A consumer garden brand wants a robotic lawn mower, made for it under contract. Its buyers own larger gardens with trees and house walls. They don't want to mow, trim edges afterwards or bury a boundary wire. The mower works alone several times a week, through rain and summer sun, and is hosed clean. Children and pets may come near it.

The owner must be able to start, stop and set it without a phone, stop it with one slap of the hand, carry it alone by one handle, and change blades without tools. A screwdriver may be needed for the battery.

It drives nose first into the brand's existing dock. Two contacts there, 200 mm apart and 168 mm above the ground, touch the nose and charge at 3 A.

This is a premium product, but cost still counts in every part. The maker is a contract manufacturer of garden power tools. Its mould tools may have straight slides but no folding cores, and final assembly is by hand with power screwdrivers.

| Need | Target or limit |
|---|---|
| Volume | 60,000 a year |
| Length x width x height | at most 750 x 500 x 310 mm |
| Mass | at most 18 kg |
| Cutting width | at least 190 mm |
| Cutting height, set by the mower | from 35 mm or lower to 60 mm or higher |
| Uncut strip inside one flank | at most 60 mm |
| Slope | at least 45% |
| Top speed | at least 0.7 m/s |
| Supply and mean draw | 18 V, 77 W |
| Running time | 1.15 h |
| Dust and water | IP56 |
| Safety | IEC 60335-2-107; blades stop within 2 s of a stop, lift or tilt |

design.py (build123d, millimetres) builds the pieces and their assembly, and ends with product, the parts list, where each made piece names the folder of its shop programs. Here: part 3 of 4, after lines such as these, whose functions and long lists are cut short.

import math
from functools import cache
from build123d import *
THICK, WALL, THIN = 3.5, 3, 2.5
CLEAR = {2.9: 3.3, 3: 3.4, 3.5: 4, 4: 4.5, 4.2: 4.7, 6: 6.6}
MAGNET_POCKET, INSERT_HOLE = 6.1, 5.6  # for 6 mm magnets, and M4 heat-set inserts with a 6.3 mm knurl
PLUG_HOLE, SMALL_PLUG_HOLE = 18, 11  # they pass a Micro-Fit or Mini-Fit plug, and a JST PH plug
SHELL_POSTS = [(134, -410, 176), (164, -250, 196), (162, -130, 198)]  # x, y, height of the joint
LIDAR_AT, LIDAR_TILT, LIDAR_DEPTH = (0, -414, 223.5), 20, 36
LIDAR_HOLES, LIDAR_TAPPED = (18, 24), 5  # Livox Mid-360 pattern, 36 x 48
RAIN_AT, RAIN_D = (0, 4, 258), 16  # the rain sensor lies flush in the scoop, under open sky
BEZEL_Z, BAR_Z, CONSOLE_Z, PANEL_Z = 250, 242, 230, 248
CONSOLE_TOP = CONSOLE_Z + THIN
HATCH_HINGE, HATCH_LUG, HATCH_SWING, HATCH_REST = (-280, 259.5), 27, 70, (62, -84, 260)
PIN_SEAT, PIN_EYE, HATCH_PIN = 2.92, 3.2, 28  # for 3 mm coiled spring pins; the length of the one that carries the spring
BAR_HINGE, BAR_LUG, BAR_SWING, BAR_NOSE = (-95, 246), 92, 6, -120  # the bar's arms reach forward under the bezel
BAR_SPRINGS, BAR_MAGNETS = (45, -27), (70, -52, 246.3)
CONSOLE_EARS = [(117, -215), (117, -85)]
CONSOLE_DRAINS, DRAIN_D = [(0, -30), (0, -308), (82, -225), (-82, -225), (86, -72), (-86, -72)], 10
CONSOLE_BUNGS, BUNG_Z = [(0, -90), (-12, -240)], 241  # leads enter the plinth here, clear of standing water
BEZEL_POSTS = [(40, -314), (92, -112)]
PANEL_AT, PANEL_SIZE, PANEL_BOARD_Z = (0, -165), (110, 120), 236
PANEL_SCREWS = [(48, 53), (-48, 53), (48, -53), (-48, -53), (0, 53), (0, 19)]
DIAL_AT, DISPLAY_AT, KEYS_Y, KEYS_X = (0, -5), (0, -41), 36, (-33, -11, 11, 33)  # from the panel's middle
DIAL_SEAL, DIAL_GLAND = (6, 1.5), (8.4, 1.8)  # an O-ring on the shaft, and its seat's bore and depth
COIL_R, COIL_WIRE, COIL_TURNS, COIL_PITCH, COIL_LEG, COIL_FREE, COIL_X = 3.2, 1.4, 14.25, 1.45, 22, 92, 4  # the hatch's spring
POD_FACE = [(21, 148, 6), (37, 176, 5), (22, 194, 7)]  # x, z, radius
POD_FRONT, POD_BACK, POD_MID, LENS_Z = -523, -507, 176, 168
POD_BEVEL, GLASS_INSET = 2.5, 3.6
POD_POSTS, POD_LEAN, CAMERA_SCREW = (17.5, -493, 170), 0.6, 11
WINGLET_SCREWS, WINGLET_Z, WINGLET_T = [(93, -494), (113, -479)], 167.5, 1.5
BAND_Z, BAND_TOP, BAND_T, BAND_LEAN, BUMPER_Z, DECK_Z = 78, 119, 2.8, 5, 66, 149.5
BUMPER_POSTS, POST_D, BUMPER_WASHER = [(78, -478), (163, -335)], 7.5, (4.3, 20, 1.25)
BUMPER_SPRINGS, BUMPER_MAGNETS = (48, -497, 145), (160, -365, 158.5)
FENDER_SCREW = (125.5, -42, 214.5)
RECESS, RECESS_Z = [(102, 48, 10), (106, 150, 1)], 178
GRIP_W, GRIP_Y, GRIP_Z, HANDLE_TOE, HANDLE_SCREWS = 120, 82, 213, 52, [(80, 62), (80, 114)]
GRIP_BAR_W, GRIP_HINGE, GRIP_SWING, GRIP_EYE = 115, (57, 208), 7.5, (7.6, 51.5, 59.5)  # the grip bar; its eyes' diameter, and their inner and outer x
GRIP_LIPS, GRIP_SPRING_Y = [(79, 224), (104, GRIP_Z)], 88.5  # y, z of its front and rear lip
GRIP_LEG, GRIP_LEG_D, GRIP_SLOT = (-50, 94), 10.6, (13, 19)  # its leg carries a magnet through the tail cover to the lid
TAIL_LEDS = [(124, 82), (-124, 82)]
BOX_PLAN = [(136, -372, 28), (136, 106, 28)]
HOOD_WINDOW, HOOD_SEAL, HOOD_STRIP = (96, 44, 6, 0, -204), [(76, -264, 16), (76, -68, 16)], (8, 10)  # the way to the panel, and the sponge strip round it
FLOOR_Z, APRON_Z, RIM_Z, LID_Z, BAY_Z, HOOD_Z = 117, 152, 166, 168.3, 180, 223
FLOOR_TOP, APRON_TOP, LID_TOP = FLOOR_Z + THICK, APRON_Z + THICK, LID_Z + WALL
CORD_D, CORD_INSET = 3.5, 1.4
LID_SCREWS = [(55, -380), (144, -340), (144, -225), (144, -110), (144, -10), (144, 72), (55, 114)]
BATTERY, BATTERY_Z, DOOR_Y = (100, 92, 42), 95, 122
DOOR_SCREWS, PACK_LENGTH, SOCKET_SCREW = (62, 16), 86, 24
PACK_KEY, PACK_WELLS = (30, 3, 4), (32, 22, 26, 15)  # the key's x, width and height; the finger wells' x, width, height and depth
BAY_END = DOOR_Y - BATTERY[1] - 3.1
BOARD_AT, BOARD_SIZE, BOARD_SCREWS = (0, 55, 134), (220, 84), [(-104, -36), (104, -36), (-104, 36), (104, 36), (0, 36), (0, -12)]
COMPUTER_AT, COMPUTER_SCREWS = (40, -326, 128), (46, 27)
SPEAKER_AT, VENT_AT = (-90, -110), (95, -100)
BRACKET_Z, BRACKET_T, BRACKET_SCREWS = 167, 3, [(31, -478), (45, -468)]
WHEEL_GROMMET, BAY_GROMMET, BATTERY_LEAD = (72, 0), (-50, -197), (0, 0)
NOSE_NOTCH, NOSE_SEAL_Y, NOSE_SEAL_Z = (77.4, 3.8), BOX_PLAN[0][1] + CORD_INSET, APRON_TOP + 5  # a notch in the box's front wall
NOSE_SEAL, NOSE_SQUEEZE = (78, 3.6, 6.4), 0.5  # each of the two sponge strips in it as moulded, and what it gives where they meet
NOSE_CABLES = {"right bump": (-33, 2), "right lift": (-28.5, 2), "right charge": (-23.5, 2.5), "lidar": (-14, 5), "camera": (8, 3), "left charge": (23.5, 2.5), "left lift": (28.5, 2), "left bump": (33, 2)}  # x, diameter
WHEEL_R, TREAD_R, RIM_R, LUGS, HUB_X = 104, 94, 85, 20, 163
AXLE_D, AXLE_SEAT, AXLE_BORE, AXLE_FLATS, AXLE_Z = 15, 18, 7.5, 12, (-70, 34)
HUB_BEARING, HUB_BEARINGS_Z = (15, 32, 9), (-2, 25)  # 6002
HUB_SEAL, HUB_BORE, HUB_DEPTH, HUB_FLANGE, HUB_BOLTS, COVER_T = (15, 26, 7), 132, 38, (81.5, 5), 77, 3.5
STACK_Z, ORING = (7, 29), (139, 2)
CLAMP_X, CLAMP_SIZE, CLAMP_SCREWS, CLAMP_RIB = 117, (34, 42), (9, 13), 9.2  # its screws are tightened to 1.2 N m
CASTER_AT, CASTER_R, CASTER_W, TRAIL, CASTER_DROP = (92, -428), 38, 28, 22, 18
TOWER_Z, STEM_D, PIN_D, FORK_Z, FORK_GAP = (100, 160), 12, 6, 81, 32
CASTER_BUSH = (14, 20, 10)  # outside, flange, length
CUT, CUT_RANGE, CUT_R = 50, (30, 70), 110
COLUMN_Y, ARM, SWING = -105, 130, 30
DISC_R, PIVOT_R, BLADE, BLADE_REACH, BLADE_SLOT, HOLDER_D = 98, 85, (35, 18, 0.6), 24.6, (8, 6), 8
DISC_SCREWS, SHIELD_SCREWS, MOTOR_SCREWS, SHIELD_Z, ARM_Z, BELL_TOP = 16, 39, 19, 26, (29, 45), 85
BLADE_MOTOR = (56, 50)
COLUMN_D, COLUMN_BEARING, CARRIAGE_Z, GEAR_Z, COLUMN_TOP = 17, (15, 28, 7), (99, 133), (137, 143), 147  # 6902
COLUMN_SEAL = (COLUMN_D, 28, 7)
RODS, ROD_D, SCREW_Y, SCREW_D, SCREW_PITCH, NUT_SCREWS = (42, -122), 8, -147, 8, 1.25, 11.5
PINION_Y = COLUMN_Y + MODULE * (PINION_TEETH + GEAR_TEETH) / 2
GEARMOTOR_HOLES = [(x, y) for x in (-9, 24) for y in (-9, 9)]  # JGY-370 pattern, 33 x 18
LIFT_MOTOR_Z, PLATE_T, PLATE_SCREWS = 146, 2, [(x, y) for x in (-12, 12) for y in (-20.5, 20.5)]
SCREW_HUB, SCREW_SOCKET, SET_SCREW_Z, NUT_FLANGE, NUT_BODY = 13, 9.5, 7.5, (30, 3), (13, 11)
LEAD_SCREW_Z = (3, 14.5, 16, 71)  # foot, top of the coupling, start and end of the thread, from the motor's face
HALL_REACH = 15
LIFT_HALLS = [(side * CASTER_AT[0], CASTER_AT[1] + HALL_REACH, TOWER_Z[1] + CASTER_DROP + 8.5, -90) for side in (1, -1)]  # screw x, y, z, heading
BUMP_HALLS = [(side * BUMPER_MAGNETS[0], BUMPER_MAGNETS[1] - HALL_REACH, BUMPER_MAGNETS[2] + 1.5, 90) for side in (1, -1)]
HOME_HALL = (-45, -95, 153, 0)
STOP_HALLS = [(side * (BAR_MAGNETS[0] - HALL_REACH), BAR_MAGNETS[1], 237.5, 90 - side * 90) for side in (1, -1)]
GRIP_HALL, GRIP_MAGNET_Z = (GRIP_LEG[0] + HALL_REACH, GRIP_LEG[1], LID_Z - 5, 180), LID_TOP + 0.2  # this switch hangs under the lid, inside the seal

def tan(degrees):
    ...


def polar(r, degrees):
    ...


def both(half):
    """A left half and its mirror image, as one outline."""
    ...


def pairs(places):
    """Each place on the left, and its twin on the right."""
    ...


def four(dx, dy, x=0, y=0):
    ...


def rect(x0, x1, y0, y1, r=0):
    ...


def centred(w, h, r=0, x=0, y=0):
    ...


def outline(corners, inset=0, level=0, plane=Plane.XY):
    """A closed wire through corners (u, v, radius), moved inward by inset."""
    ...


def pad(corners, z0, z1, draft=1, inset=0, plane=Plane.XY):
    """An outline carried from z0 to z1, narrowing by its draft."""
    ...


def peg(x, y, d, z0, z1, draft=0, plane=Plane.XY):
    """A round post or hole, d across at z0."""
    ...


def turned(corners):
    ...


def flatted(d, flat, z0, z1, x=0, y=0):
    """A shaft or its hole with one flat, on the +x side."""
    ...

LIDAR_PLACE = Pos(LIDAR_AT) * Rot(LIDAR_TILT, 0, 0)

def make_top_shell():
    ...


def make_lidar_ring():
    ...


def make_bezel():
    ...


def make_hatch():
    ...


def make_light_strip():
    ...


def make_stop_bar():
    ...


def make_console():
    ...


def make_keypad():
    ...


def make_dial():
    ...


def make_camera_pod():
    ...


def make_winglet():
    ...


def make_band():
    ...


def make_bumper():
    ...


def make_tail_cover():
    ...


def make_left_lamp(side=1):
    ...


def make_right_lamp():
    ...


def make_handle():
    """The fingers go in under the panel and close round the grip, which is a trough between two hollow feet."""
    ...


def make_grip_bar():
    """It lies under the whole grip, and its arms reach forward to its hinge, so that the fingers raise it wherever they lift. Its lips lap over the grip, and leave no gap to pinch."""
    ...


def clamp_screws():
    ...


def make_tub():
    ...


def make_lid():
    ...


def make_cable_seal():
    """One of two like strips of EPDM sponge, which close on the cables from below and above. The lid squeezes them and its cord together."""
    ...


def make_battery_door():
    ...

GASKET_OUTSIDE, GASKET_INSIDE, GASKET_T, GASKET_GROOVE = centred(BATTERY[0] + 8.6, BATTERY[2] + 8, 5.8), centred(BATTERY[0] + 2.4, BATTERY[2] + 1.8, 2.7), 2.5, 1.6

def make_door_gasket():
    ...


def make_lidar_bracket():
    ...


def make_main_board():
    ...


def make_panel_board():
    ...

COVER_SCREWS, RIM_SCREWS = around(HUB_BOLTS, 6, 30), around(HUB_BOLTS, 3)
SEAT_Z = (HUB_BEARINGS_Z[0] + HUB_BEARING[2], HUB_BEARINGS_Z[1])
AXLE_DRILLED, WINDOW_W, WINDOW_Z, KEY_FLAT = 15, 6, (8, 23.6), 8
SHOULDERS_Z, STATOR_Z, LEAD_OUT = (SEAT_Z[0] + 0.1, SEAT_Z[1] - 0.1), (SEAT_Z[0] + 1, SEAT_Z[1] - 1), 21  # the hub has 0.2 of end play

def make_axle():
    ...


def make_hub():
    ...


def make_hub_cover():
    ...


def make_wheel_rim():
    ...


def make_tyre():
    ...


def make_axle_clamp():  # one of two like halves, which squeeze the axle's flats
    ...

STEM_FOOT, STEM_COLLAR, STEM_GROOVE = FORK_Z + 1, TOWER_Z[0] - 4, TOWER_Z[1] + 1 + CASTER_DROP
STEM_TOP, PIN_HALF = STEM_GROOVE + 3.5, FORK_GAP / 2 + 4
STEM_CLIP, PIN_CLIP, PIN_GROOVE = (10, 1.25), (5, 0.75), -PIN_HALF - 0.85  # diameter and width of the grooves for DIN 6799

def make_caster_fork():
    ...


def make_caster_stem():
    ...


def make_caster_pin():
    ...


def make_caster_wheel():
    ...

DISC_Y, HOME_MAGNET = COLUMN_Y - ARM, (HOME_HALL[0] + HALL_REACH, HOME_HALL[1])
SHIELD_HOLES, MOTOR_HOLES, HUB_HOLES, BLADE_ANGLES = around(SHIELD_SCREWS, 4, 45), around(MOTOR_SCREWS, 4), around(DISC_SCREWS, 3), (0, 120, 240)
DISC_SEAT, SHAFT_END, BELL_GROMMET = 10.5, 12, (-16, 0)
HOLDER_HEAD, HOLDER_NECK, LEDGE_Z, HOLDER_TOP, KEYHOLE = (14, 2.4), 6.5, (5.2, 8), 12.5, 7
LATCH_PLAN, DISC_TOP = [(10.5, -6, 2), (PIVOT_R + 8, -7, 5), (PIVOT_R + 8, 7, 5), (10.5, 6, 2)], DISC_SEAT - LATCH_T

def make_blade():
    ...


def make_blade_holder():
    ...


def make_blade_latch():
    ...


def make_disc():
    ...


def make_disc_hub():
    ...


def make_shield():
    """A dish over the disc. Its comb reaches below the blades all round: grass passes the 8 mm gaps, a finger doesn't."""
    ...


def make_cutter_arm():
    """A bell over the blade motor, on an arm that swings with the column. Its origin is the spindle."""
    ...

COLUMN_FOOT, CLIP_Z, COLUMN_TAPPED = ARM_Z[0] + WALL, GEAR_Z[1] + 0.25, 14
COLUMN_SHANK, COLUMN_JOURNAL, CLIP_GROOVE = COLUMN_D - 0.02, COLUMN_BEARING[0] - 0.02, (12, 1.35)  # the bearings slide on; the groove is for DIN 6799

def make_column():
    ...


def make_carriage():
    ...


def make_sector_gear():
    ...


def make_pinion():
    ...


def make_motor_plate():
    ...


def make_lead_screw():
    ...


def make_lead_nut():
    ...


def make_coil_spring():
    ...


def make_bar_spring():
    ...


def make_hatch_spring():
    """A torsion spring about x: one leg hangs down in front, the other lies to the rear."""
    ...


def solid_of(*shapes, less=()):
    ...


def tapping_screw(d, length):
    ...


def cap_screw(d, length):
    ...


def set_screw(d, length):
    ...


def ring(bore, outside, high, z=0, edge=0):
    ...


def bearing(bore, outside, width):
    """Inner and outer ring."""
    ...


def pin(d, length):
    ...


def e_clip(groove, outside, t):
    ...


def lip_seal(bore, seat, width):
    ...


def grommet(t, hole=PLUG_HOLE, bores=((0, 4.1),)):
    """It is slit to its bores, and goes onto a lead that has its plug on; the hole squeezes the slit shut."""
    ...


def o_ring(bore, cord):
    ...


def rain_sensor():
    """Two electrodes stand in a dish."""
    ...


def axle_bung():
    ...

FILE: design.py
def battery():
    """Its front face is z = 0, with the plug toward -z. A groove takes the bay's rib, and finger and thumb grip it in two wells."""
    (kx, kw, kh), (x, w, h, deep), bottom = PACK_KEY, PACK_WELLS, BATTERY[2] / 2
    wells = [pad(centred(w, h, 4, side * x), PACK_LENGTH, PACK_LENGTH - deep, 2) for side in (1, -1)]
    return solid_of(pad(centred(BATTERY[0], BATTERY[2] - 0.2, 3), 0, PACK_LENGTH, 0), pad(centred(17, 8, 2), 0, -6, 0), less=[*wells, pad(rect(kx - kw / 2 - 1.2, kx + kw / 2 + 1.2, bottom - kh, bottom), 0, PACK_LENGTH, 0)])


def battery_socket():
    """Its flange stands on z = 0, and the pack stops on its face."""
    face = DOOR_Y - 3 - PACK_LENGTH - BAY_END
    return solid_of(pad(centred(2 * SOCKET_SCREW + 8, 16, 3), 0, THIN, 0), pad(centred(22, 13, 2), -10, face, 0),
                    less=[pad(centred(17.2, 8.2, 2), face, face - 6, -5)] + [peg(x, 0, CLEAR[2.9], 0, THIN) for x in (SOCKET_SCREW, -SOCKET_SCREW)])


def ring_terminal():
    """Its barrel points to +y."""
    return solid_of(peg(0, 0, 6.6, 0, 0.8), pad(rect(-1.2, 1.2, 0, 6), 0, 0.8, 0), peg(0, 1.8, 3.4, -5, -12, plane=Plane.XZ), less=[peg(0, 0, CLEAR[2.9], 0, 0.8)])


def cord_seal():
    path = outline(both(BOX_PLAN), CORD_INSET, (RIM_Z + LID_Z) / 2)
    return solid_of(Solid.sweep(Face(Wire.make_circle(CORD_D / 2, Plane(path @ 0, z_dir=path % 0))), path))


def stator():
    (z0, z1), web = STACK_Z, SEAT_Z[1] - 7
    iron = turned([(AXLE_SEAT / 2, STATOR_Z[0]), (15, STATOR_Z[0]), (15, web - 4), (38, web - 4), (38, z0), (42, z0), (42, z0 - 3.5, 2), (56, z0 - 3.5, 2), (56, z0), (60, z0), (60, z1), (56, z1), (56, z1 + 3.5, 2), (42, z1 + 3.5, 2), (42, z1),
                   (38, z1), (38, web), (15, web), (15, STATOR_Z[1]), (AXLE_SEAT / 2, STATOR_Z[1])])
    slots = [Rot(0, 0, a) * pad(rect(41, 61, -0.9, 0.9), z0 - 4, z1 + 4, 0) for a in range(5, 360, 10)]
    way = [pad(rect(-WINDOW_W / 2, WINDOW_W / 2, 8, 12.5), *SEAT_Z, 0), pad(rect(-WINDOW_W / 2, WINDOW_W / 2, 8, 16), web, SEAT_Z[1], 0)]  # the cable leaves the sleeve outboard of the web
    return solid_of(iron, pad(rect(-5, 5, -KEY_FLAT - 0.02, -12), *STATOR_Z, 0), less=slots + way)


def lidar():
    dome = [(0, 25.5), (22, 25, 18), (22.3, 2), (24, 1), (24, -10), (0, -10)]
    holes = [peg(x, y, 3, -LIDAR_DEPTH, -LIDAR_DEPTH + LIDAR_TAPPED) for x, y in four(*LIDAR_HOLES)]
    return solid_of(turned(dome), pad(centred(65, 65, 8), -LIDAR_DEPTH, -10, 0), less=[*holes, turned(rect(6.4, 7, 24.5, 26))])  # a seam runs round the dome's cap


def camera():
    """Lens along +z; its mounting face at z = 0."""
    return solid_of(pad(centred(27, 22, 2), 0, -8, 0), peg(0, 0, 14, 0, 9), less=[peg(x, 0, 2.5, 0, -6) for x in (CAMERA_SCREW, -CAMERA_SCREW)] + [peg(0, 0, 9, 9, 8)])


def gearmotor():
    """Worm gearmotor: case and shaft. The shaft stands on the face z = 0; the motor lies toward +x."""
    case = solid_of(pad(rect(-15, 31, -16, 16, 2), 0, -21, 0), peg(0, -12.4, 24.4, 31, 68, plane=Plane.YZ), less=[peg(x, y, 3, 0, -7) for x, y in GEARMOTOR_HOLES] + [peg(0, 0, 6.05, 0, -12)])
    return case, solid_of(peg(0, 0, 6, -12, 1), flatted(6, 2.5, 1, 12.5))


def blade_motor():
    """Case and rotor, in the cutter's coordinates."""
    (d, h), z = BLADE_MOTOR, ARM_Z[0]
    case = solid_of(peg(0, 0, d, z, z + h), peg(0, 0, 17.8, z, z - 2.5), less=[peg(x, y, 4, z, z + 7) for x, y in MOTOR_HOLES] + [peg(0, 0, 8.05, z - 3, z + h - 4), peg(0, 0, 26, z + 10, z + h - 12)])
    return case, solid_of(peg(0, 0, 8, 23.5, z + h - 4), peg(0, 0, 25, z + 10.05, z + h - 12.05), flatted(8, 3, SHAFT_END, 23.5), less=[peg(0, 0, 4, SHAFT_END, SHAFT_END + 9)])


def hall_switch():
    """Its screw is the origin; it senses at HALL_REACH along +x."""
    return solid_of(pad(rect(-4, HALL_REACH + 3, -4.5, 4.5, 2), 0, 3.5, 0), less=[peg(0, 0, CLEAR[2.9], 0, 3.5)])


def computer():
    (dx, dy) = COMPUTER_SCREWS
    fins = [pad(centred(2, 44, 0, 6 * k), 8, 22, 0) for k in range(-6, 7)]
    return solid_of(pad(centred(2 * dx + 8, 2 * dy + 8, 3), 0, 1.6, 0), pad(centred(78, 44), 1.6, 8, 0), *fins, less=[peg(x, y, 3.2, 0, 1.6) for x, y in four(dx, dy)])


def encoder():
    """Body and shaft."""
    return solid_of(pad(centred(12, 12), 0, 6, 0), peg(0, 0, 7, 6, 8.5), less=[peg(0, 0, 6.05, 3, 8.5)]), solid_of(peg(0, 0, 6, 3, 19.4), less=[pad(centred(8, 1), 12, 19.4, 0)])


# ======== Where the copies stand

FLIP = Rot(180, 0, 0)
WHEELS = [Plane((side * HUB_X, 0, WHEEL_R), (0, side, 0), (side, 0, 0)).location for side in (1, -1)]
CASTERS = [Pos(x, y) for x, y in pairs([CASTER_AT])]
SPINDLE, COLUMN, CARRIAGE = Pos(0, DISC_Y, CUT), Pos(0, COLUMN_Y, CUT), Pos(0, 0, CUT)
LIFT_MOTOR, SHIFT_MOTOR, NUT = Pos(0, SCREW_Y, LIFT_MOTOR_Z), Pos(0, PINION_Y, CUT + CARRIAGE_Z[1] - WALL), Pos(0, SCREW_Y, CUT + CARRIAGE_Z[1])
BLADES = [SPINDLE * Rot(0, 0, a) * Pos(PIVOT_R, 0) for a in BLADE_ANGLES]
PANEL = Pos(*PANEL_AT, PANEL_BOARD_Z + 1.6)
DOOR = Pos(0, DOOR_Y, BATTERY_Z) * Rot(-90, 0, 0)
SOCKET = Pos(0, BAY_END, BATTERY_Z) * Rot(-90, 0, 0)
CAMERA = Pos(0, POD_BACK, LENS_Z) * Rot(90 - POD_LEAN, 0, 0)
HALL_PLACES = [Pos(x, y, z) * Rot(0, 0, a) for x, y, z, a in (*LIFT_HALLS, *BUMP_HALLS, HOME_HALL, *STOP_HALLS)] + [Pos(GRIP_HALL[:3]) * Rot(0, 0, GRIP_HALL[3]) * FLIP]
STRIP_LEDS, UNDER_CONSOLE, OVER_BUNG = (0, -323), CONSOLE_Z - 4.5, BUNG_Z + 10
OUTWARD = [Rot(0, 90, 0), Rot(0, -90, 0)]

# The main board's sockets, from its middle, and the panel board's, from its own
SOCKETS = {"left wheel": (80, -25), "right wheel": (-80, -25), "blade": (-42, -25), "battery": (0, -25), "lift": (24, -33), "shift": (46, -33), "panel": (78, 35), "computer": (52, 35),
           "speaker": (-14, 35), "home": (-26, 35), "left lift": (-37, 35), "right lift": (-48, 35), "left bump": (-59, 35), "right bump": (-70, 35), "charge": (-91, 31), "grip": (32, 35)}
PANEL_SOCKETS = {"main": (20, -35), "stop 1": (26, 52), "stop 2": (-13, 52), "left lamp": (-8, -35), "right lamp": (-22, -35), "rain": (13, 52), "strip": (-12, -52)}
DISPLAY_SOCKET = (-42, DISPLAY_AT[1])


def socket(name, high=8, dx=0):
    return (BOARD_AT[0] + SOCKETS[name][0] + dx, BOARD_AT[1] + SOCKETS[name][1], BOARD_AT[2] + 1.6 + high)


def panel_socket(name):
    return (PANEL_AT[0] + PANEL_SOCKETS[name][0], PANEL_AT[1] + PANEL_SOCKETS[name][1], PANEL_BOARD_Z)


def laid(d, *corners):
    """Points along a cable that runs from corner to corner, with bends of more than three diameters."""
    points = [Vector(c) for c in corners]
    ways = [(b - a).normalized() for a, b in zip(points, points[1:])]
    stations = [(points[0], ways[0])]
    for point, a, b in zip(points[1:], ways, ways[1:]):
        reach = 3.3 * d * tan(a.get_angle(b) / 2)
        stations += [(point - a * reach, a), (point + b * reach, b)]
    stations.append((points[-1], ways[-1]))
    return [["chassis", [round(v, 2) for v in p], [round(v, 3) for v in way]] for k, (p, way) in enumerate(stations) if not k or (p - stations[k - 1][0]).length > 0.5]


def cable(d, *corners, lead=(), colour="black"):
    return {"d": d, "finish": f"{colour} rubber", "through": [*lead, *laid(d, *corners)]}


def leads(count, *corners):
    """Single leads side by side, at the 2 mm pitch of their plug."""
    return [cable(1.3, *(Vector(c) + Vector(2 * k + 1 - count, 0) for c in corners), colour=colour) for k, colour in enumerate(("red", "black", "grey")[:count])]


def down_to(name, z, high=8, dx=0):
    """The last two corners of a cable that drops into a socket of the main board."""
    x, y, top = socket(name, high, dx)
    return (x, y, z), (x, y, top)


def up_to(name):
    """The last two corners of a lead that rises into a socket of the panel board."""
    x, y, z = panel_socket(name)
    return (x, y, UNDER_CONSOLE), (x, y, z)


def wheel_cable(side, name):
    x = side * WHEEL_GROMMET[0]
    return cable(4.5, (side * (HUB_X + LEAD_OUT), 0, WHEEL_R + 38), (side * (HUB_X + LEAD_OUT), 0, WHEEL_R), (x, 0, WHEEL_R), (x, 0, 172), *down_to(name, 172, 10))

def from_nose(name, ahead, y0, y1, behind, colour="black"):
    """A cable that runs through its place in the cable seal, straight from y0 to y1."""
    x, d = NOSE_CABLES[name]
    return cable(d, *ahead, (x, y0, NOSE_SEAL_Z), (x, y1, NOSE_SEAL_Z), *behind, colour=colour)


def aft(x, z, name, dx=0, start=-300):
    """From the nose along the right wall of the box to a socket."""
    return (x, start, z), (x, -60, z), (x + 14, 10, z + 24), (socket(name, 8, dx)[0], 50, 157), *down_to(name, 157, 8, dx)


def into_plinth(k, dx, name):
    """The corners of a lead that drops through a bung of the console to the panel board."""
    x, y = CONSOLE_BUNGS[k]
    return (x + dx, y, OVER_BUNG), (x + dx, y, UNDER_CONSOLE), *up_to(name)


def service_loop(x, z, turn, name, dx=0):
    """Slack under the hood: with it the lead reaches 200 out of the window, and is plugged in before the shell is lowered."""
    sx, sy, sz = panel_socket(name)
    return (x, -30, z), (x, turn, z), (sx + dx, turn, z), (sx + dx, sy, z), (sx + dx, sy, sz)


def hall_end(k, back=4):
    return tuple((HALL_PLACES[k] * Pos(-back, 0, 1.75)).position)


def harness():
    on = lambda body, place, way: [body, list(place.position), list(way)]
    can, bell, (bx, by) = Pos(68, 0, -12.4), SPINDLE * Pos(*BELL_GROMMET, BELL_TOP), BAY_GROMMET
    lift_can, lidar_plug = (LIFT_MOTOR * can).position, (LIDAR_PLACE * Pos(-32.5, 0, -23)).position
    _, gy, gz = hall_end(7)
    (cx, cy, cz), (wx, wy), tab = COMPUTER_AT, WINGLET_SCREWS[1], WINGLET_Z + WINGLET_T + 1.8
    loop = [(bell.position.X, bell.position.Y, 156), (bx - 2, by - 71, 156), (bx - 40, by - 50, 156), (bx - 38, by - 3, 156), (bx, by, 156)]  # slack for lift and shift
    blade = cable(4.5, (bell * Pos(0, 0, -6)).position, *loop, (bx, by, 203), (-80, -165, 203), (-80, -25, 203), *down_to("blade", 203, 10))
    for station in blade["through"][:3]:
        station[0] = "arm"
    return [
        cable(4.5, (0, BAY_END - 10, BATTERY_Z), (*BATTERY_LEAD, BATTERY_Z), (*BATTERY_LEAD, 172), *down_to("battery", 172, 10), colour="red"),
        wheel_cable(1, "left wheel"), wheel_cable(-1, "right wheel"),
        blade,
        cable(3, lift_can, (100, SCREW_Y, lift_can.Z), (100, -38, lift_can.Z), (40, -12, 162), *down_to("lift", 162)),
        cable(3, (104, -25, 168), (104, -8, 168), (85, -12, 186), *down_to("shift", 186), lead=[on("carriage", SHIFT_MOTOR * can, (1, 0, 0))]),
        cable(2, hall_end(4), hall_end(4, 19), (-62, -20, 163), (-58, 55, 163), *down_to("home", 163), colour="grey"),
        cable(2, hall_end(7), (14, gy, gz), (14, 46, gz), (socket("grip")[0], 46, gz), *down_to("grip", gz), colour="grey"),  # its loop lets it be plugged in under the raised lid
        *leads(2, (SPEAKER_AT[0], SPEAKER_AT[1] + 10, 130), (SPEAKER_AT[0], -45, 130), (-56, -12, 158), (-54, 50, 158), *down_to("speaker", 158)),
        cable(4, (cx + 39, cy, cz + 5), (123, cy, cz + 5), (123, -50, cz + 5), (112, 10, 152), (62, 50, 160), *down_to("computer", 160)),
        cable(4.5, *down_to("panel", 157.5, 7)[::-1], (97, 70, 157.5), (97, 25, 157.5), *service_loop(97, 200, -272, "main")),
        *(cable(1.3, (x + k, y, LID_TOP), (x + k, y, 160 + k), (side * 110 + k, 25, 160 + k), *service_loop(side * 110 + k, 212 + k, -278, name, k), colour=colour)
          for (x, y), side, name in zip(TAIL_LEDS, (1, -1), ("left lamp", "right lamp")) for k, colour in ((-1, "red"), (1, "black"))),
        from_nose("lidar", [lidar_plug, (-56, lidar_plug.Y, lidar_plug.Z), (-56, -440, 176)], -440, -358, [(NOSE_CABLES["lidar"][0] - 2, cy + 6, cz + 5), (cx - 39, cy + 6, cz + 5)]),
        from_nose("camera", [(NOSE_CABLES["camera"][0], POD_BACK + 8, NOSE_SEAL_Z)], -400, cy - 27, [(NOSE_CABLES["camera"][0], cy - 27, cz + 1.6)]),
        from_nose("left charge", [(wx, wy + 12, tab), (wx, wy + 24, tab), (60, -448, 163)], -410, -302, aft(-125, 139, "charge", 2, -302), "red"),
        from_nose("right charge", [(-wx, wy + 12, tab), (-wx, wy + 24, tab), (-70, -450, 160)], -405, -340, aft(-116, 137, "charge", -2)),
        from_nose("left lift", [hall_end(0), hall_end(0, 16), (62, -401, 164)], -398, -298, aft(-120, 144, "left lift", 0, -298), "grey"),
        from_nose("right lift", [hall_end(1), hall_end(1, 16), (-62, -401, 164)], -396, -348, aft(-121, 132, "right lift"), "grey"),
        from_nose("left bump", [hall_end(2), hall_end(2, 14)], -390, -294, aft(-112, 146, "left bump", 0, -294), "grey"),
        from_nose("right bump", [hall_end(3), hall_end(3, 14)], -390, -356, aft(-126, 129, "right bump"), "grey"),
        *(cable(1.6, hall_end(k), hall_end(k, 53), *into_plinth(0, dx, name), colour="red") for k, dx, name in ((5, 2, "stop 1"), (6, -2, "stop 2"))),
        *leads(3, (CONSOLE_BUNGS[1][0], STRIP_LEDS[1] + 2.5, CONSOLE_TOP + 1.2), (CONSOLE_BUNGS[1][0], -270, CONSOLE_TOP + 1.2), *into_plinth(1, 0, "strip")),
        cable(1.6, (PANEL * Pos(-30, DISPLAY_AT[1], 6)).position, (PANEL * Pos(-34, DISPLAY_AT[1], 6)).position, (PANEL * Pos(*DISPLAY_SOCKET, 0.8)).position, colour="grey"),
        cable(1.6, (*RAIN_AT[:2], RAIN_AT[2] - 6), (*RAIN_AT[:2], UNDER_CONSOLE), (*CONSOLE_DRAINS[0], UNDER_CONSOLE), (*CONSOLE_DRAINS[0], CONSOLE_TOP + 6), *into_plinth(0, 0, "rain"), colour="grey"),
    ]


def names(piece, *numbers):
    """Copies 1 to n of a piece, or those from one number to another."""
    return [f"{piece}-{k}" for k in (range(1, numbers[0] + 1) if len(numbers) == 1 else range(numbers[0], numbers[1] + 1))]


def step(copies, way=None, travel=40, **more):
    copies = [copies] if isinstance(copies, str) else copies
    return {"put": copies, **({"from": list(way), "travel": travel} if way else {}), **more}


def group(name, *steps):
    return {"group": name, "steps": list(steps)}


if __name__ == "__main__":
    screws = cache(tapping_screw)
    bolts = cache(cap_screw)
    hub_inner, hub_outer = bearing(*HUB_BEARING)
    column_inner, column_outer = bearing(*COLUMN_BEARING)
    gearmotor_case, gearmotor_shaft = gearmotor()
    blade_case, blade_rotor = blade_motor()
    encoder_body, encoder_shaft = encoder()
    axle, hub, hub_cover, wheel_rim, tyre, axle_clamp, hub_stator = make_axle(), make_hub(), make_hub_cover(), make_wheel_rim(), make_tyre(), make_axle_clamp(), stator()
    fork, stem, caster_wheel, caster_pin = make_caster_fork(), make_caster_stem(), make_caster_wheel(), make_caster_pin()
    blade, holder, latch, winglet, hall = make_blade(), make_blade_holder(), make_blade_latch(), make_winglet(), hall_switch()
    coil_spring, bar_spring, cable_seal = make_coil_spring(), make_bar_spring(), make_cable_seal()
    magnet_ring, hub_seal = ring(121, HUB_BORE, STACK_Z[1] - STACK_Z[0], STACK_Z[0], 0.5), lip_seal(*HUB_SEAL)
    hub_o_ring, lead_bung = o_ring(*ORING), grommet(THIN, SMALL_PLUG_HOLE, [(x, 1.45) for x in (-2, 0, 2)])
    bush = solid_of(ring(STEM_D + 0.04, CASTER_BUSH[0], CASTER_BUSH[2], -CASTER_BUSH[2]), ring(STEM_D + 0.04, CASTER_BUSH[1], 1))
    insert = ring(4, INSERT_HOLE + 0.1, 8, -8)
    magnet, washer, rod, floor_grommet = pin(6, 3), ring(*BUMPER_WASHER), pin(ROD_D, 100), grommet(THICK)
    hatch_pin, hinge_pin, stem_clip, pin_clip = ring(1.6, 3, HATCH_PIN, edge=0.25), ring(1.6, 3, 14, edge=0.25), e_clip(STEM_CLIP[0], 20, 1.2), e_clip(PIN_CLIP[0], 11, 0.7)
    hood_seal = solid_of(pad(both(HOOD_SEAL), 0, HOOD_STRIP[1], 0), less=[pad(both(HOOD_SEAL), 0, HOOD_STRIP[1], 0, HOOD_STRIP[0])])
    tail_led, washer_z = solid_of(pad(centred(14, 16, 1), 0, 4, 0)), DECK_Z - THIN - 0.1 - BUMPER_WASHER[2]
    (hy, hz), (by, bz), (gy, gz), (sx, sy, sz) = HATCH_HINGE, BAR_HINGE, GRIP_HINGE, BUMPER_SPRINGS

    assembly = Compound(children=[
        Location() * make_tub(),  # Tub-1
        Location() * make_lid(),  # Lid-1
        Location() * cord_seal(),  # Lid seal-1
        *[Pos(x, y, LID_TOP) * screws(3.5, 13) for x, y in pairs(LID_SCREWS)],  # Lid screw
        Pos(0, 0, (HOOD_Z + CONSOLE_Z - HOOD_STRIP[1]) / 2) * hood_seal,  # Hood seal-1
        *[Pos(0, NOSE_SEAL_Y, NOSE_SEAL_Z) * turn * Pos(0, 0, NOSE_SQUEEZE) * cable_seal for turn in (Rot(), FLIP)],  # Cable seal
        *[Pos(x, y, FLOOR_Z) * floor_grommet for x, y in pairs([WHEEL_GROMMET])],  # Floor grommet
        Pos(*BAY_GROMMET, BAY_Z) * floor_grommet,  # Floor grommet-3
        SPINDLE * Pos(*BELL_GROMMET, BELL_TOP - WALL) * grommet(WALL),  # Grommet-1
        Pos(*VENT_AT, FLOOR_TOP) * solid_of(peg(0, 0, 15, 0, 0.6)),  # Vent-1
        Pos(*SPEAKER_AT, FLOOR_TOP) * solid_of(peg(0, 0, 36, 0, 5), peg(0, 0, 20, 5, 14)),  # Speaker-1
        Pos(BOARD_AT) * make_main_board(),  # Main board-1
        *[Pos(BOARD_AT) * Pos(x, y, 1.6) * screws(2.9, 9.5) for x, y in BOARD_SCREWS],  # Board screw
        Pos(COMPUTER_AT) * computer(),  # Computer-1
        *[Pos(COMPUTER_AT) * Pos(x, y, 1.6) * screws(2.9, 9.5) for x, y in four(*COMPUTER_SCREWS)],  # Computer screw
        SOCKET * battery_socket(),  # Battery socket-1
        *[SOCKET * Pos(x, 0, THIN) * screws(2.9, 9.5) for x in (SOCKET_SCREW, -SOCKET_SCREW)],  # Socket screw
        DOOR * Pos(0, 0, -3 - PACK_LENGTH) * battery(),  # Battery-1
        DOOR * Pos(0, 0, -1.5) * solid_of(pad(centred(30, 20, 2), -2.25, 2.25, 0)),  # Battery pad-1
        DOOR * make_battery_door(),  # Battery door-1
        DOOR * Pos(0, 0, GASKET_GROOVE - GASKET_T + 0.4) * make_door_gasket(),  # Door gasket-1
        *[DOOR * Pos(x, y, THICK) * screws(3.5, 13) for x, y in four(*DOOR_SCREWS)],  # Door screw
        *[place * hall for place in HALL_PLACES[:2]],  # Lift switch
        HALL_PLACES[7] * hall,  # Lift switch-3
        *[place * hall for place in HALL_PLACES[2:5]],  # Hall switch
        *[place * hall for place in HALL_PLACES[5:7]],  # Stop switch
        *[place * Pos(0, 0, 3.5) * screws(2.9, 9.5) for place in HALL_PLACES],  # Hall screw

        *[place * axle for place in WHEELS],  # Axle
        *[place * Pos(0, 0, AXLE_Z[0]) * axle_bung() for place in WHEELS],  # Axle bung
        *[place * hub_stator for place in WHEELS],  # Stator
        *[place * magnet_ring for place in WHEELS],  # Magnet ring
        *[place * hub for place in WHEELS],  # Hub
        *[place * hub_cover for place in WHEELS],  # Hub cover
        *[place * Pos(0, 0, z) * hub_inner for place in WHEELS for z in HUB_BEARINGS_Z],  # Hub bearing inner ring
        *[place * Pos(0, 0, z) * hub_outer for place in WHEELS for z in HUB_BEARINGS_Z],  # Hub bearing outer ring
        *[place * Pos(0, 0, HUB_BEARINGS_Z[0] - HUB_SEAL[2]) * hub_seal for place in WHEELS],  # Hub seal
        *[place * Pos(0, 0, -0.75) * hub_o_ring for place in WHEELS],  # Hub O-ring
        *[place * Pos(x, y, -COVER_T) * FLIP * bolts(3, 8) for place in WHEELS for x, y in COVER_SCREWS],  # Cover screw
        *[place * wheel_rim for place in WHEELS],  # Wheel rim
        *[place * Pos(x, y, -COVER_T) * FLIP * screws(4.2, 22) for place in WHEELS for x, y in RIM_SCREWS],  # Rim screw
        *[place * tyre for place in WHEELS],  # Tyre
        *[Pos(x, 0, WHEEL_R) * turn * axle_clamp for x in (CLAMP_X, -CLAMP_X) for turn in (Rot(), FLIP)],  # Axle clamp
        *[Pos(x, y, FLOOR_Z) * FLIP * insert for x, y in clamp_screws()],  # Insert
        *[Pos(x, y, 2 * WHEEL_R - FLOOR_Z) * FLIP * bolts(4, 35) for x, y in clamp_screws()],  # Clamp screw

        *[place * end * bush for place in CASTERS for end in (Pos(0, 0, TOWER_Z[0]) * FLIP, Pos(0, 0, TOWER_Z[1]))],  # Caster bush
        *[place * fork for place in CASTERS],  # Caster fork
        *[place * stem for place in CASTERS],  # Caster stem
        *[place * Pos(0, 0, STEM_GROOVE) * stem_clip for place in CASTERS],  # Stem clip
        *[place * Pos(0, TRAIL, CASTER_R) * OUTWARD[0] * caster_wheel for place in CASTERS],  # Caster wheel
        *[place * Pos(0, TRAIL, CASTER_R) * OUTWARD[0] * caster_pin for place in CASTERS],  # Caster pin
        *[place * Pos(0, TRAIL, CASTER_R) * OUTWARD[0] * Pos(0, 0, PIN_GROOVE + 0.03) * Rot(0, 0, 180) * pin_clip for place in CASTERS],  # Pin clip
        *[place * Pos(0, 0, STEM_TOP) * magnet for place in CASTERS],  # Magnet
        *[Pos(at) * FLIP * magnet for at in pairs([BUMPER_MAGNETS])],  # Magnet
        Pos(*HOME_MAGNET, CUT + CARRIAGE_Z[1] - WALL - 2) * magnet,  # Magnet-5
        *[Pos(at) * magnet for at in pairs([BAR_MAGNETS])],  # Magnet

        *[Pos(x, y, FLOOR_TOP - 1) * rod for x, y in pairs([RODS])],  # Guide rod
        Pos(0, COLUMN_Y, FLOOR_TOP) * lip_seal(*COLUMN_SEAL),  # Column seal-1
        LIFT_MOTOR * gearmotor_case,  # Lift motor-1
        LIFT_MOTOR * gearmotor_shaft,  # Lift motor shaft-1
        SHIFT_MOTOR * gearmotor_case,  # Shift motor-1
        SHIFT_MOTOR * gearmotor_shaft,  # Shift motor shaft-1
        LIFT_MOTOR * make_motor_plate(),  # Motor plate-1
        *[LIFT_MOTOR * Pos(x, y, PLATE_T) * bolts(3, 6) for x, y in GEARMOTOR_HOLES],  # Lift motor screw
        *[LIFT_MOTOR * Pos(x, y, PLATE_T) * screws(2.9, 9.5) for x, y in PLATE_SCREWS],  # Plate screw
        LIFT_MOTOR * make_lead_screw(),  # Lead screw-1
        LIFT_MOTOR * Pos(SCREW_HUB / 2, 0, SET_SCREW_Z) * OUTWARD[0] * set_screw(3, 4),  # Set screw-1
        CARRIAGE * make_carriage(),  # Carriage-1
        NUT * make_lead_nut(),  # Lead nut-1
        *[NUT * Pos(x, 0, NUT_FLANGE[1]) * screws(2.9, 9.5) for x in (NUT_SCREWS, -NUT_SCREWS)],  # Nut screw
        *[SHIFT_MOTOR * Pos(x, y, WALL) * bolts(3, 8) for x, y in GEARMOTOR_HOLES],  # Shift motor screw
        Pos(0, PINION_Y, CUT) * make_pinion(),  # Pinion-1
        *[COLUMN * Pos(0, 0, z) * column_inner for z in (CARRIAGE_Z[0], CARRIAGE_Z[1] - COLUMN_BEARING[2])],  # Column bearing inner ring
        *[COLUMN * Pos(0, 0, z) * column_outer for z in (CARRIAGE_Z[0], CARRIAGE_Z[1] - COLUMN_BEARING[2])],  # Column bearing outer ring
        COLUMN * make_column(),  # Column-1
        COLUMN * make_sector_gear(),  # Sector gear-1
        COLUMN * Pos(0, 0, CLIP_Z) * e_clip(CLIP_GROOVE[0], 23, 1.3),  # Column clip-1
        SPINDLE * make_cutter_arm(),  # Cutter arm-1
        COLUMN * Pos(0, 0, ARM_Z[0]) * FLIP * bolts(6, 14),  # Column screw-1
        SPINDLE * make_shield(),  # Shield-1
        *[SPINDLE * Pos(x, y, SHIELD_Z) * FLIP * screws(3.5, 13) for x, y in SHIELD_HOLES],  # Shield screw
        SPINDLE * blade_case,  # Blade motor-1
        SPINDLE * blade_rotor,  # Blade motor rotor-1
        *[SPINDLE * Pos(x, y, SHIELD_Z) * FLIP * bolts(4, 8) for x, y in MOTOR_HOLES],  # Blade motor screw
        SPINDLE * make_disc_hub(),  # Disc hub-1
        SPINDLE * Pos(0, 0, 8) * FLIP * bolts(4, 10),  # Spindle screw-1
        SPINDLE * make_disc(),  # Disc-1
        *[SPINDLE * Pos(x, y, DISC_TOP - WALL) * FLIP * screws(3.5, 13) for x, y in HUB_HOLES],  # Disc screw
        *[place * blade for place in BLADES],  # Blade
        *[place * holder for place in BLADES],  # Blade holder
        *[SPINDLE * Rot(0, 0, a) * Pos(0, 0, DISC_TOP) * latch for a in BLADE_ANGLES],  # Blade latch

        Location() * make_lidar_bracket(),  # Lidar bracket-1
        LIDAR_PLACE * lidar(),  # Lidar-1
        *[LIDAR_PLACE * Pos(x, y, -LIDAR_DEPTH - BRACKET_T) * FLIP * bolts(3, 6) for x, y in four(*LIDAR_HOLES)],  # Lidar screw
        *[Pos(x, y, BRACKET_Z + BRACKET_T) * screws(2.9, 9.5) for x, y in pairs(BRACKET_SCREWS)],  # Bracket screw
        LIDAR_PLACE * make_lidar_ring(),  # Lidar ring-1
        Location() * make_camera_pod(),  # Camera pod-1
        CAMERA * camera(),  # Camera-1
        *[CAMERA * Pos(x, 0, THIN) * bolts(2.5, 6) for x in (CAMERA_SCREW, -CAMERA_SCREW)],  # Camera screw
        Location() * solid_of(pad(both(POD_FACE), -POD_FRONT - POD_BEVEL, -POD_FRONT - POD_BEVEL + 1, 0, GLASS_INSET, Plane.XZ)),  # Camera glass-1
        *[Pos(x, y, z - THIN) * FLIP * screws(2.9, 9.5) for x, y, z in pairs([POD_POSTS])],  # Pod screw
        *[place * winglet for place in (Pos(0, 0, WINGLET_Z), Pos(0, 0, WINGLET_Z + WINGLET_T) * Rot(0, 180, 0))],  # Winglet
        *[Pos(x, y, WINGLET_Z + WINGLET_T) * ring_terminal() for x, y in pairs(WINGLET_SCREWS[1:])],  # Ring terminal
        *[Pos(x, y, WINGLET_Z + WINGLET_T + under) * screws(2.9, 9.5) for at, under in zip(WINGLET_SCREWS, (0, 0.8)) for x, y in pairs([at])],  # Winglet screw

        Location() * make_bumper(),  # Bumper-1
        Location() * make_band(),  # Band-1
        *[Pos(x, sy, sz) * Rot(-90, 0, 0) * coil_spring for x in (sx, -sx)],  # Coil spring
        *[Pos(x, y, CONSOLE_TOP) * bar_spring for x, y in pairs([BAR_SPRINGS])],  # Bar spring
        *[Pos(x, y, washer_z) * washer for x, y in pairs(BUMPER_POSTS)],  # Bumper washer
        *[Pos(x, y, washer_z) * FLIP * screws(3.5, 13) for x, y in pairs(BUMPER_POSTS)],  # Bumper screw

        Location() * make_tail_cover(),  # Tail cover-1
        *[Pos(x, y, z + THIN) * screws(3.5, 13) for x, y, z in pairs([FENDER_SCREW])],  # Fender screw
        Location() * make_left_lamp(),  # Left lamp-1
        Location() * make_right_lamp(),  # Right lamp-1
        *[Pos(x, y, LID_TOP) * tail_led for x, y in TAIL_LEDS],  # Tail LED
        Location() * make_handle(),  # Handle-1
        *[Pos(x, y, RECESS_Z + THICK) * screws(4.2, 22) for x, y in pairs(HANDLE_SCREWS[:1])],  # Handle screw
        *[Pos(x, y, APRON_Z) * FLIP * screws(4.2, 38) for x, y in pairs(HANDLE_SCREWS[1:])],  # Through screw

        Location() * make_top_shell(),  # Top shell-1
        Pos(RAIN_AT) * rain_sensor(),  # Rain sensor-1
        *[Pos(x, y, z - THIN) * FLIP * screws(4.2, 16) for x, y, z in pairs(SHELL_POSTS)],  # Shell screw
        Location() * make_console(),  # Console-1
        *[Pos(x, y, CONSOLE_Z) * FLIP * screws(3.5, 13) for x, y in pairs(CONSOLE_EARS)],  # Console screw
        PANEL * Pos(0, 0, -1.6) * make_panel_board(),  # Panel board-1
        *[PANEL * Pos(x, y, -1.6) * FLIP * screws(2.9, 9.5) for x, y in PANEL_SCREWS],  # Panel screw
        *[Pos(x, y, BUNG_Z - THIN) * lead_bung for x, y in CONSOLE_BUNGS],  # Lead bung
        PANEL * Pos(0, KEYS_Y) * make_keypad(),  # Keypad-1
        PANEL * Pos(DIAL_AT) * encoder_body,  # Encoder-1
        PANEL * Pos(DIAL_AT) * encoder_shaft,  # Encoder shaft-1
        Pos(PANEL_AT) * Pos(*DIAL_AT, PANEL_Z - DIAL_GLAND[1] + DIAL_SEAL[1] / 2) * o_ring(*DIAL_SEAL),  # Dial seal-1
        PANEL * Pos(*DIAL_AT, 10.9) * make_dial(),  # Dial-1
        Pos(PANEL_AT) * Pos(*DISPLAY_AT, PANEL_Z - THIN) * solid_of(pad(centred(60, 26, 1), 0, -3, 0), pad(centred(51.6, 19.6, 2), 0, 2, 0)),  # Display-1
        Pos(*STRIP_LEDS, CONSOLE_TOP) * solid_of(pad(centred(64, 5, 1), 0, 2.4, 0)),  # Status LEDs-1
        Location() * make_light_strip(),  # Light strip-1
        Location() * make_stop_bar(),  # Stop bar-1
        *[Pos(side * (BAR_LUG - 3), by, bz) * turn * hinge_pin for side, turn in zip((1, -1), OUTWARD)],  # Hinge pin
        Location() * make_hatch(),  # Hatch-1
        Pos(-HATCH_LUG + 4, hy, hz) * OUTWARD[1] * hinge_pin,  # Hinge pin-3
        Pos(COIL_X + 1, hy, hz) * OUTWARD[0] * hatch_pin,  # Hatch pin-1
        Pos(COIL_X, hy, hz) * make_hatch_spring(),  # Hatch spring-1
        Location() * make_bezel(),  # Bezel-1
        *[Pos(x, y, CONSOLE_Z) * FLIP * screws(3.5, 13) for x, y in pairs(BEZEL_POSTS)],  # Bezel screw

        Location() * make_grip_bar(),  # Grip bar-1

        Pos(*GRIP_LEG, GRIP_MAGNET_Z) * magnet,  # Magnet-8
        Pos(0, GRIP_SPRING_Y, gz) * bar_spring,  # Bar spring-3
        *[Pos(side * GRIP_EYE[1], gy, gz) * turn * hinge_pin for side, turn in zip((1, -1), OUTWARD)],  # Hinge pin
    ])

    UP, DOWN, LEFT, RIGHT, AHEAD, BEHIND = (0, 0, 1), (0, 0, -1), (1, 0, 0), (-1, 0, 0), (0, -1, 0), (0, 1, 0)
    SIDES = [("left", 1, LEFT, RIGHT), ("right", 2, RIGHT, LEFT)]  # name, copy, outward, inward
    LIDAR_UP = (0, -math.sin(math.radians(LIDAR_TILT)), math.cos(math.radians(LIDAR_TILT)))
    LIDAR_DOWN = tuple(-v for v in LIDAR_UP)
    SILVER, BLACK, CHARCOAL = "#b4b7bc paint", "#17181a plastic", "#2b2d31 plastic"
    made = lambda name, material, finish, **more: {name: {"folder": name.lower().replace(" ", "_"), "material": material, "finish": finish, **more}}
    bought = lambda name, what, finish=None, **more: {name: {"bought": what, **({"finish": finish} if finish else {}), **more}}
    tapped = lambda d, pitch, places, z0, z1: [{"male": False, "d": d, "pitch": pitch, "from": [x, y, z0], "to": [x, y, z1]} for x, y in places]
    HUB_MOTOR = "frameless outer-rotor brushless motor 18 V 60 W, 120 x 22, 36 slots, with Hall sensors"
    LIFT_DRIVE, SHIFT_DRIVE = (f"DC worm gear motor JGY-370 18 V 8 W, 1:{ratio}, with Hall encoder" for ratio in (25, 600))
    HALL = "potted Hall switch 5 V 5 mA with lead and plug, switching at {} and {} mT, output {} in the field"  # a magnet gives over 100 mT near, 45 at 5 mm and 5 at 13 mm
    DIAL = "rotary encoder EC11 with detents and a knurled, slit shaft"
    # The metric screws come with a locking patch; the thread-forming ones hold by their own grip.
    BLADE_DRIVE = "brushless motor 18 V 80 W 2200 rpm, 56 x 50, sealed, 8 mm shaft in two 608 bearings"
    SCREWS = {"TAPPING 2.9x9.5": ["Board", "Computer", "Hall", "Plate", "Nut", "Bracket", "Pod", "Winglet", "Panel", "Socket"],
              "TAPPING 3.5x13": ["Lid", "Door", "Shield", "Bumper", "Console", "Bezel", "Fender", "Disc"], "TAPPING 4.2x16": ["Shell"], "TAPPING 4.2x22": ["Rim", "Handle"], "TAPPING 4.2x38": ["Through"],
              "ISO4762 M2.5x6": ["Camera"], "ISO4762 M3x6": ["Lift motor", "Lidar"], "ISO4762 M3x8": ["Cover", "Shift motor"], "ISO4762 M4x8": ["Blade motor"], "ISO4762 M4x10": ["Spindle"],
              "ISO4762 M4x35": ["Clamp"], "ISO4762 M6x14": ["Column"], "ISO4026 M3x4": ["Set"]}

    def wheel_steps(side, k, out, inward):
        bearings = lambda n: [f"Hub bearing inner ring-{n}", f"Hub bearing outer ring-{n}"]
        return [group(f"{side} hub", step(f"Hub-{k}"), step(bearings(2 * k), inward), step(f"Magnet ring-{k}", inward)),
                group(f"{side} hub cover", step(f"Hub cover-{k}"), step(bearings(2 * k - 1), out), step(f"Hub seal-{k}", inward), step(f"Hub O-ring-{k}", out)),
                group(f"{side} rim", step(f"Wheel rim-{k}"), step(f"Tyre-{k}", inward, 60)),
                group(f"{side} wheel", step(f"Axle-{k}"), step(f"Stator-{k}", inward, 110), step(f"@{side} hub", out, 50), step(f"@{side} hub cover", inward, 90), step(f"Axle bung-{k}", inward),
                      step(names("Cover screw", 6 * k - 5, 6 * k), inward), step(f"@{side} rim", out, 60), step(names("Rim screw", 3 * k - 2, 3 * k), inward)),
                step(f"Axle clamp-{2 * k - 1}", DOWN, 60), step(f"@{side} wheel", DOWN, 150), step(f"Axle clamp-{2 * k}", DOWN, 60), step(names("Clamp screw", 4 * k - 3, 4 * k), DOWN, 60)]

    def caster_steps(side, k):
        return [group(f"{side} caster", step(f"Caster fork-{k}"), step(f"Caster stem-{k}", UP), step(f"Caster wheel-{k}", DOWN, 60), step(f"Caster pin-{k}", LEFT, 50), step(f"Pin clip-{k}", DOWN, 15)),
                step(f"@{side} caster", DOWN, 110), step(f"Stem clip-{k}", RIGHT, 20), step(f"Magnet-{k}", UP), step(f"Lift switch-{k}", UP), step(f"Hall screw-{k}", UP)]

    def blade_steps(k, angle):
        return [group(f"blade {k}", step(f"Blade holder-{k}"), step(f"Blade-{k}", UP, 20)), step(f"@blade {k}", path=[[*polar(-KEYHOLE, angle), 0], [0, 0, -20]])]

    column_bearing = lambda n: [f"Column bearing inner ring-{n}", f"Column bearing outer ring-{n}"]

    product = {
        "name": "Dreame A2 robotic lawn mower",
        "yearly": 60000,
        "pieces": {
            **made("Top shell", "ASA", SILVER), **made("Band", "ASA", SILVER), **made("Bumper", "ASA", CHARCOAL), **made("Tail cover", "ASA", CHARCOAL),
            **made("Bezel", "PC", "#0b0c0f plastic"), **made("Hatch", "PC", "#101216 plastic"), **made("Light strip", "PC", "#8d939c plastic"), **made("Stop bar", "ASA", "#e0303c plastic"),
            **made("Console", "ASA", BLACK), **made("Keypad", "silicone", "grey rubber"), **made("Dial", "ABS", "#9a9da2 plastic"), **made("Lidar ring", "ABS", "chrome"),
            **made("Camera pod", "ASA", CHARCOAL), **made("Winglet", "stainless steel 304", "stainless steel"), **made("Left lamp", "PC", "#c81e1e plastic"), **made("Right lamp", "PC", "#c81e1e plastic"),
            **made("Handle", "PA6-GF30", CHARCOAL), **made("Grip bar", "PA6-GF30", CHARCOAL), **made("Tub", "PC-ABS", BLACK), **made("Lid", "PC-ABS", BLACK), **made("Cable seal", "foam", "black rubber"),
            **made("Battery door", "aluminium A380", "black paint"), **made("Door gasket", "foam", "black rubber"), **made("Lidar bracket", "aluminium 5052-H32", "aluminium"),
            **made("Main board", "FR4", "green plastic"), **made("Panel board", "FR4", "green plastic"),
            **made("Axle", "stainless steel 303", "stainless steel"), **made("Hub", "aluminium A380", "aluminium", threads=tapped(3, 0.5, COVER_SCREWS, 0, HUB_FLANGE[1])),
            **made("Hub cover", "aluminium A380", "aluminium"), **made("Wheel rim", "ASA", CHARCOAL), **made("Tyre", "rubber EPDM", "black rubber"), **made("Axle clamp", "aluminium A380", "aluminium"),
            **made("Caster fork", "zinc", "black paint"), **made("Caster stem", "stainless steel 304", "stainless steel"), **made("Caster wheel", "PA6", BLACK), **made("Caster pin", "stainless steel 304", "stainless steel"),
            **made("Motor plate", "galvanised steel DX51D", "zinc steel"), **made("Carriage", "PBT-GF30", BLACK),
            **made("Lead screw", "stainless steel 304", "stainless steel", threads=[{"male": True, "d": SCREW_D, "pitch": SCREW_PITCH, "from": [0, 0, LEAD_SCREW_Z[2]], "to": [0, 0, LEAD_SCREW_Z[3]]}]),
            **made("Lead nut", "brass C360", "brass", threads=tapped(SCREW_D, SCREW_PITCH, [(0, 0)], 0, NUT_BODY[1])),
            **made("Pinion", "sintered steel", "steel"), **made("Sector gear", "sintered steel", "steel"), **made("Column", "stainless steel 303", "stainless steel"),
            **made("Cutter arm", "aluminium A380", "aluminium"), **made("Shield", "aluminium A380", "black paint"), **made("Disc hub", "aluminium A380", "aluminium"), **made("Disc", "PA6-GF30", CHARCOAL),
            **made("Blade", "stainless steel 420", "stainless steel"), **made("Blade holder", "stainless steel 420", "stainless steel"), **made("Blade latch", "stainless spring steel 301", "stainless steel", flexible=True),
            **made("Coil spring", "stainless steel 304", "stainless steel"), **made("Bar spring", "stainless steel 304", "stainless steel"), **made("Hatch spring", "stainless spring steel 301", "stainless steel"),
            **{f"{use} screw": {"bought": size, "finish": "stainless steel"} for size, uses in SCREWS.items() for use in uses},
            **bought("Stator", HUB_MOTOR, "copper", material="steel", grams=1150), **bought("Magnet ring", HUB_MOTOR, "blackened steel", material="steel", grams=370),
            **bought("Hub bearing inner ring", "BEARING 6002-2RS", "steel", material="steel", grams=11), **bought("Hub bearing outer ring", "BEARING 6002-2RS", "steel", material="steel", grams=19),
            **bought("Column bearing inner ring", "BEARING 6902-2RS", "steel", material="steel", grams=6), **bought("Column bearing outer ring", "BEARING 6902-2RS", "steel", material="steel", grams=10),
            **bought("Hub seal", "shaft seal 15 x 26 x 7", "black rubber", material="rubber NBR", grams=4), **bought("Column seal", "shaft seal 17 x 28 x 7", "black rubber", material="rubber NBR", grams=4),
            **bought("Hub O-ring", "ORING 139x2"), **bought("Lid seal", "closed-cell EPDM sponge cord 3.5 mm, spliced to a ring", "black rubber", material="foam", grams=8),
            **bought("Hood seal", "self-adhesive closed-cell EPDM sponge strip 8 x 10, spliced to a ring", "black rubber", material="foam", grams=6), **bought("Dial seal", "ORING 6x1.5"),
            **bought("Floor grommet", "slit sealing grommet for 4.5 mm cable, 18 mm hole, 3.5 mm wall", "black rubber", material="rubber EPDM", grams=2),
            **bought("Grommet", "slit sealing grommet for 4.5 mm cable, 18 mm hole, 3 mm wall", "black rubber", material="rubber EPDM", grams=2),
            **bought("Lead bung", "slit sealing grommet for three thin leads, 11 mm hole, 2.5 mm wall", "black rubber", material="silicone", grams=1),
            **bought("Axle bung", "single-wire seal for 4.5 mm cable, 7.5 mm bore", "black rubber", material="silicone", grams=1), **bought("Battery pad", "self-adhesive foam pad 30 x 20 x 4.5", "black rubber", material="foam", grams=0.5),
            **bought("Battery socket", "blind-mate battery socket 30 A, two power and two signal contacts, with lead", BLACK, material="PA6", grams=12),
            **bought("Ring terminal", "crimp ring terminal M3 for 1 mm2, tinned", "zinc steel", material="copper", grams=0.7),
            **bought("Vent", "membrane vent 15 mm on an adhesive polyester ring", "white plastic", material="PET", grams=0.3), **bought("Magnet", "MAGNET 6x3"),
            **bought("Insert", "heat-set insert M4 x 8 with 6.3 mm knurl, for a 5.6 mm hole", "brass", material="brass C360", grams=1, threads=tapped(4, 0.7, [(0, 0)], 0, -8)),
            **bought("Caster bush", "flanged plain bearing 12 x 14 x 10", "#d8c878 plastic", material="acetal (POM)", grams=1), **bought("Guide rod", "ground stainless shaft 8 h6 x 100", "stainless steel", material="stainless steel 420", grams=39),
            **bought("Stem clip", "DIN6799 10", "stainless steel"), **bought("Pin clip", "DIN6799 5", "stainless steel"), **bought("Column clip", "DIN6799 12", "stainless steel"),
            **bought("Hatch pin", f"coiled spring pin ISO 8751 3 x {HATCH_PIN}", "stainless steel", material="stainless spring steel 301", grams=0.7),
            **bought("Hinge pin", "coiled spring pin ISO 8751 3 x 14", "stainless steel", material="stainless spring steel 301", grams=0.4), **bought("Bumper washer", "mudguard washer 4.3 x 20 x 1.25", "stainless steel", material="stainless steel 304", grams=3),
            **bought("Lift motor", LIFT_DRIVE, "zinc steel", material="steel", grams=160, threads=tapped(3, 0.5, GEARMOTOR_HOLES, 0, -7)), **bought("Lift motor shaft", LIFT_DRIVE, "steel", material="steel", grams=6),
            **bought("Shift motor", SHIFT_DRIVE, "zinc steel", material="steel", grams=160, threads=tapped(3, 0.5, GEARMOTOR_HOLES, 0, -7)), **bought("Shift motor shaft", SHIFT_DRIVE, "steel", material="steel", grams=6),
            **bought("Blade motor", BLADE_DRIVE, "aluminium", material="steel", grams=380, threads=tapped(4, 0.7, MOTOR_HOLES, ARM_Z[0], ARM_Z[0] + 7)),
            **bought("Blade motor rotor", BLADE_DRIVE, "steel", material="steel", grams=120, threads=tapped(4, 0.7, [(0, 0)], SHAFT_END, SHAFT_END + 9)),
            **bought("Lidar", "3D lidar 360 x 59 degrees, 9 to 27 V 6.5 W, IP67", "#0c2a22 plastic", material="aluminium", grams=265, threads=tapped(3, 0.5, four(*LIDAR_HOLES), -LIDAR_DEPTH, -LIDAR_DEPTH + LIDAR_TAPPED)),
            **bought("Camera", "1080p HDR camera module 5 V 1 W, IP67", BLACK, material="aluminium", grams=18, threads=tapped(2.5, 0.45, pairs([(CAMERA_SCREW, 0)]), 0, -6)),
            **bought("Camera glass", "smoked cover glass 1 mm, cut to shape", "#0a0d10 plastic", material="glass", grams=5),
            **bought("Computer", "computing module 5 V 8 W with heat sink, IMU, Wi-Fi, Bluetooth and 4G", "aluminium", material="aluminium", grams=150),
            **bought("Battery", "lithium-ion battery pack 18 V 5 Ah 90 Wh, 5S2P, with protection board and thermistor", "#2c5aa0 plastic", material="ABS", grams=700),
            **bought("Speaker", "waterproof speaker 36 mm 8 ohm 2 W", BLACK, material="ABS", grams=20), **bought("Hall switch", HALL.format(60, 45, "high"), BLACK, material="PA6", grams=4),
            **bought("Stop switch", HALL.format(60, 45, "low"), BLACK, material="PA6", grams=4), **bought("Lift switch", HALL.format(7, 5, "high"), BLACK, material="PA6", grams=4),
            **bought("Rain sensor", "rain sensor with two stainless electrodes and frost thermistor, 5 V, with lead and JST ZH plug", BLACK, material="PA6", grams=4),
            **bought("Tail LED", "potted red LED module 5 V 0.2 W", "red plastic", material="PC", grams=2), **bought("Status LEDs", "potted RGB LED bar 5 V 0.6 W", "white plastic", material="PC", grams=3),
            **bought("Display", "OLED display module 2.2 inch 5 V 0.1 W", BLACK, material="glass", grams=10),
            **bought("Encoder", DIAL, "zinc steel", material="steel", grams=4), **bought("Encoder shaft", DIAL, "aluminium", material="aluminium", grams=1),
        },
        "bodies": {
            "chassis": ["Tub-1"],
            **{f"{side} wheel": [f"{piece}-{k}" for piece in ("Hub", "Hub cover", "Magnet ring", "Hub seal", "Hub O-ring", "Wheel rim", "Tyre")] + names("Hub bearing outer ring", 2 * k - 1, 2 * k)
               + names("Cover screw", 6 * k - 5, 6 * k) + names("Rim screw", 3 * k - 2, 3 * k) for side, k, *_ in SIDES},
            **{f"{side} caster": [f"{piece}-{k}" for piece in ("Caster fork", "Caster stem", "Stem clip", "Caster pin", "Pin clip", "Magnet")] for side, k, *_ in SIDES},
            **{f"{side} caster wheel": [f"Caster wheel-{k}"] for side, k, *_ in SIDES},
            "lead screw": ["Lift motor shaft-1", "Lead screw-1", "Set screw-1"],
            "carriage": ["Carriage-1", "Lead nut-1", "Shift motor-1", "Magnet-5", *names("Nut screw", 2), *names("Shift motor screw", 4), *names("Column bearing outer ring", 2)],
            "pinion": ["Shift motor shaft-1", "Pinion-1"],
            "arm": ["Column-1", "Sector gear-1", "Column clip-1", "Cutter arm-1", "Column screw-1", "Shield-1", "Blade motor-1", "Grommet-1", *names("Column bearing inner ring", 2), *names("Shield screw", 4), *names("Blade motor screw", 4)],
            "disc": ["Blade motor rotor-1", "Disc hub-1", "Spindle screw-1", "Disc-1", *names("Disc screw", 3), *names("Blade holder", 3), *names("Blade latch", 3)],
            **{f"blade {k}": [f"Blade-{k}"] for k in (1, 2, 3)},
            "bumper": ["Bumper-1", "Band-1", *names("Magnet", 3, 4)], "stop bar": ["Stop bar-1", *names("Magnet", 6, 7)], "hatch": ["Hatch-1"], "dial": ["Encoder shaft-1", "Dial-1"],
            "grip bar": ["Grip bar-1", "Magnet-8", *names("Hinge pin", 4, 5)],
        },
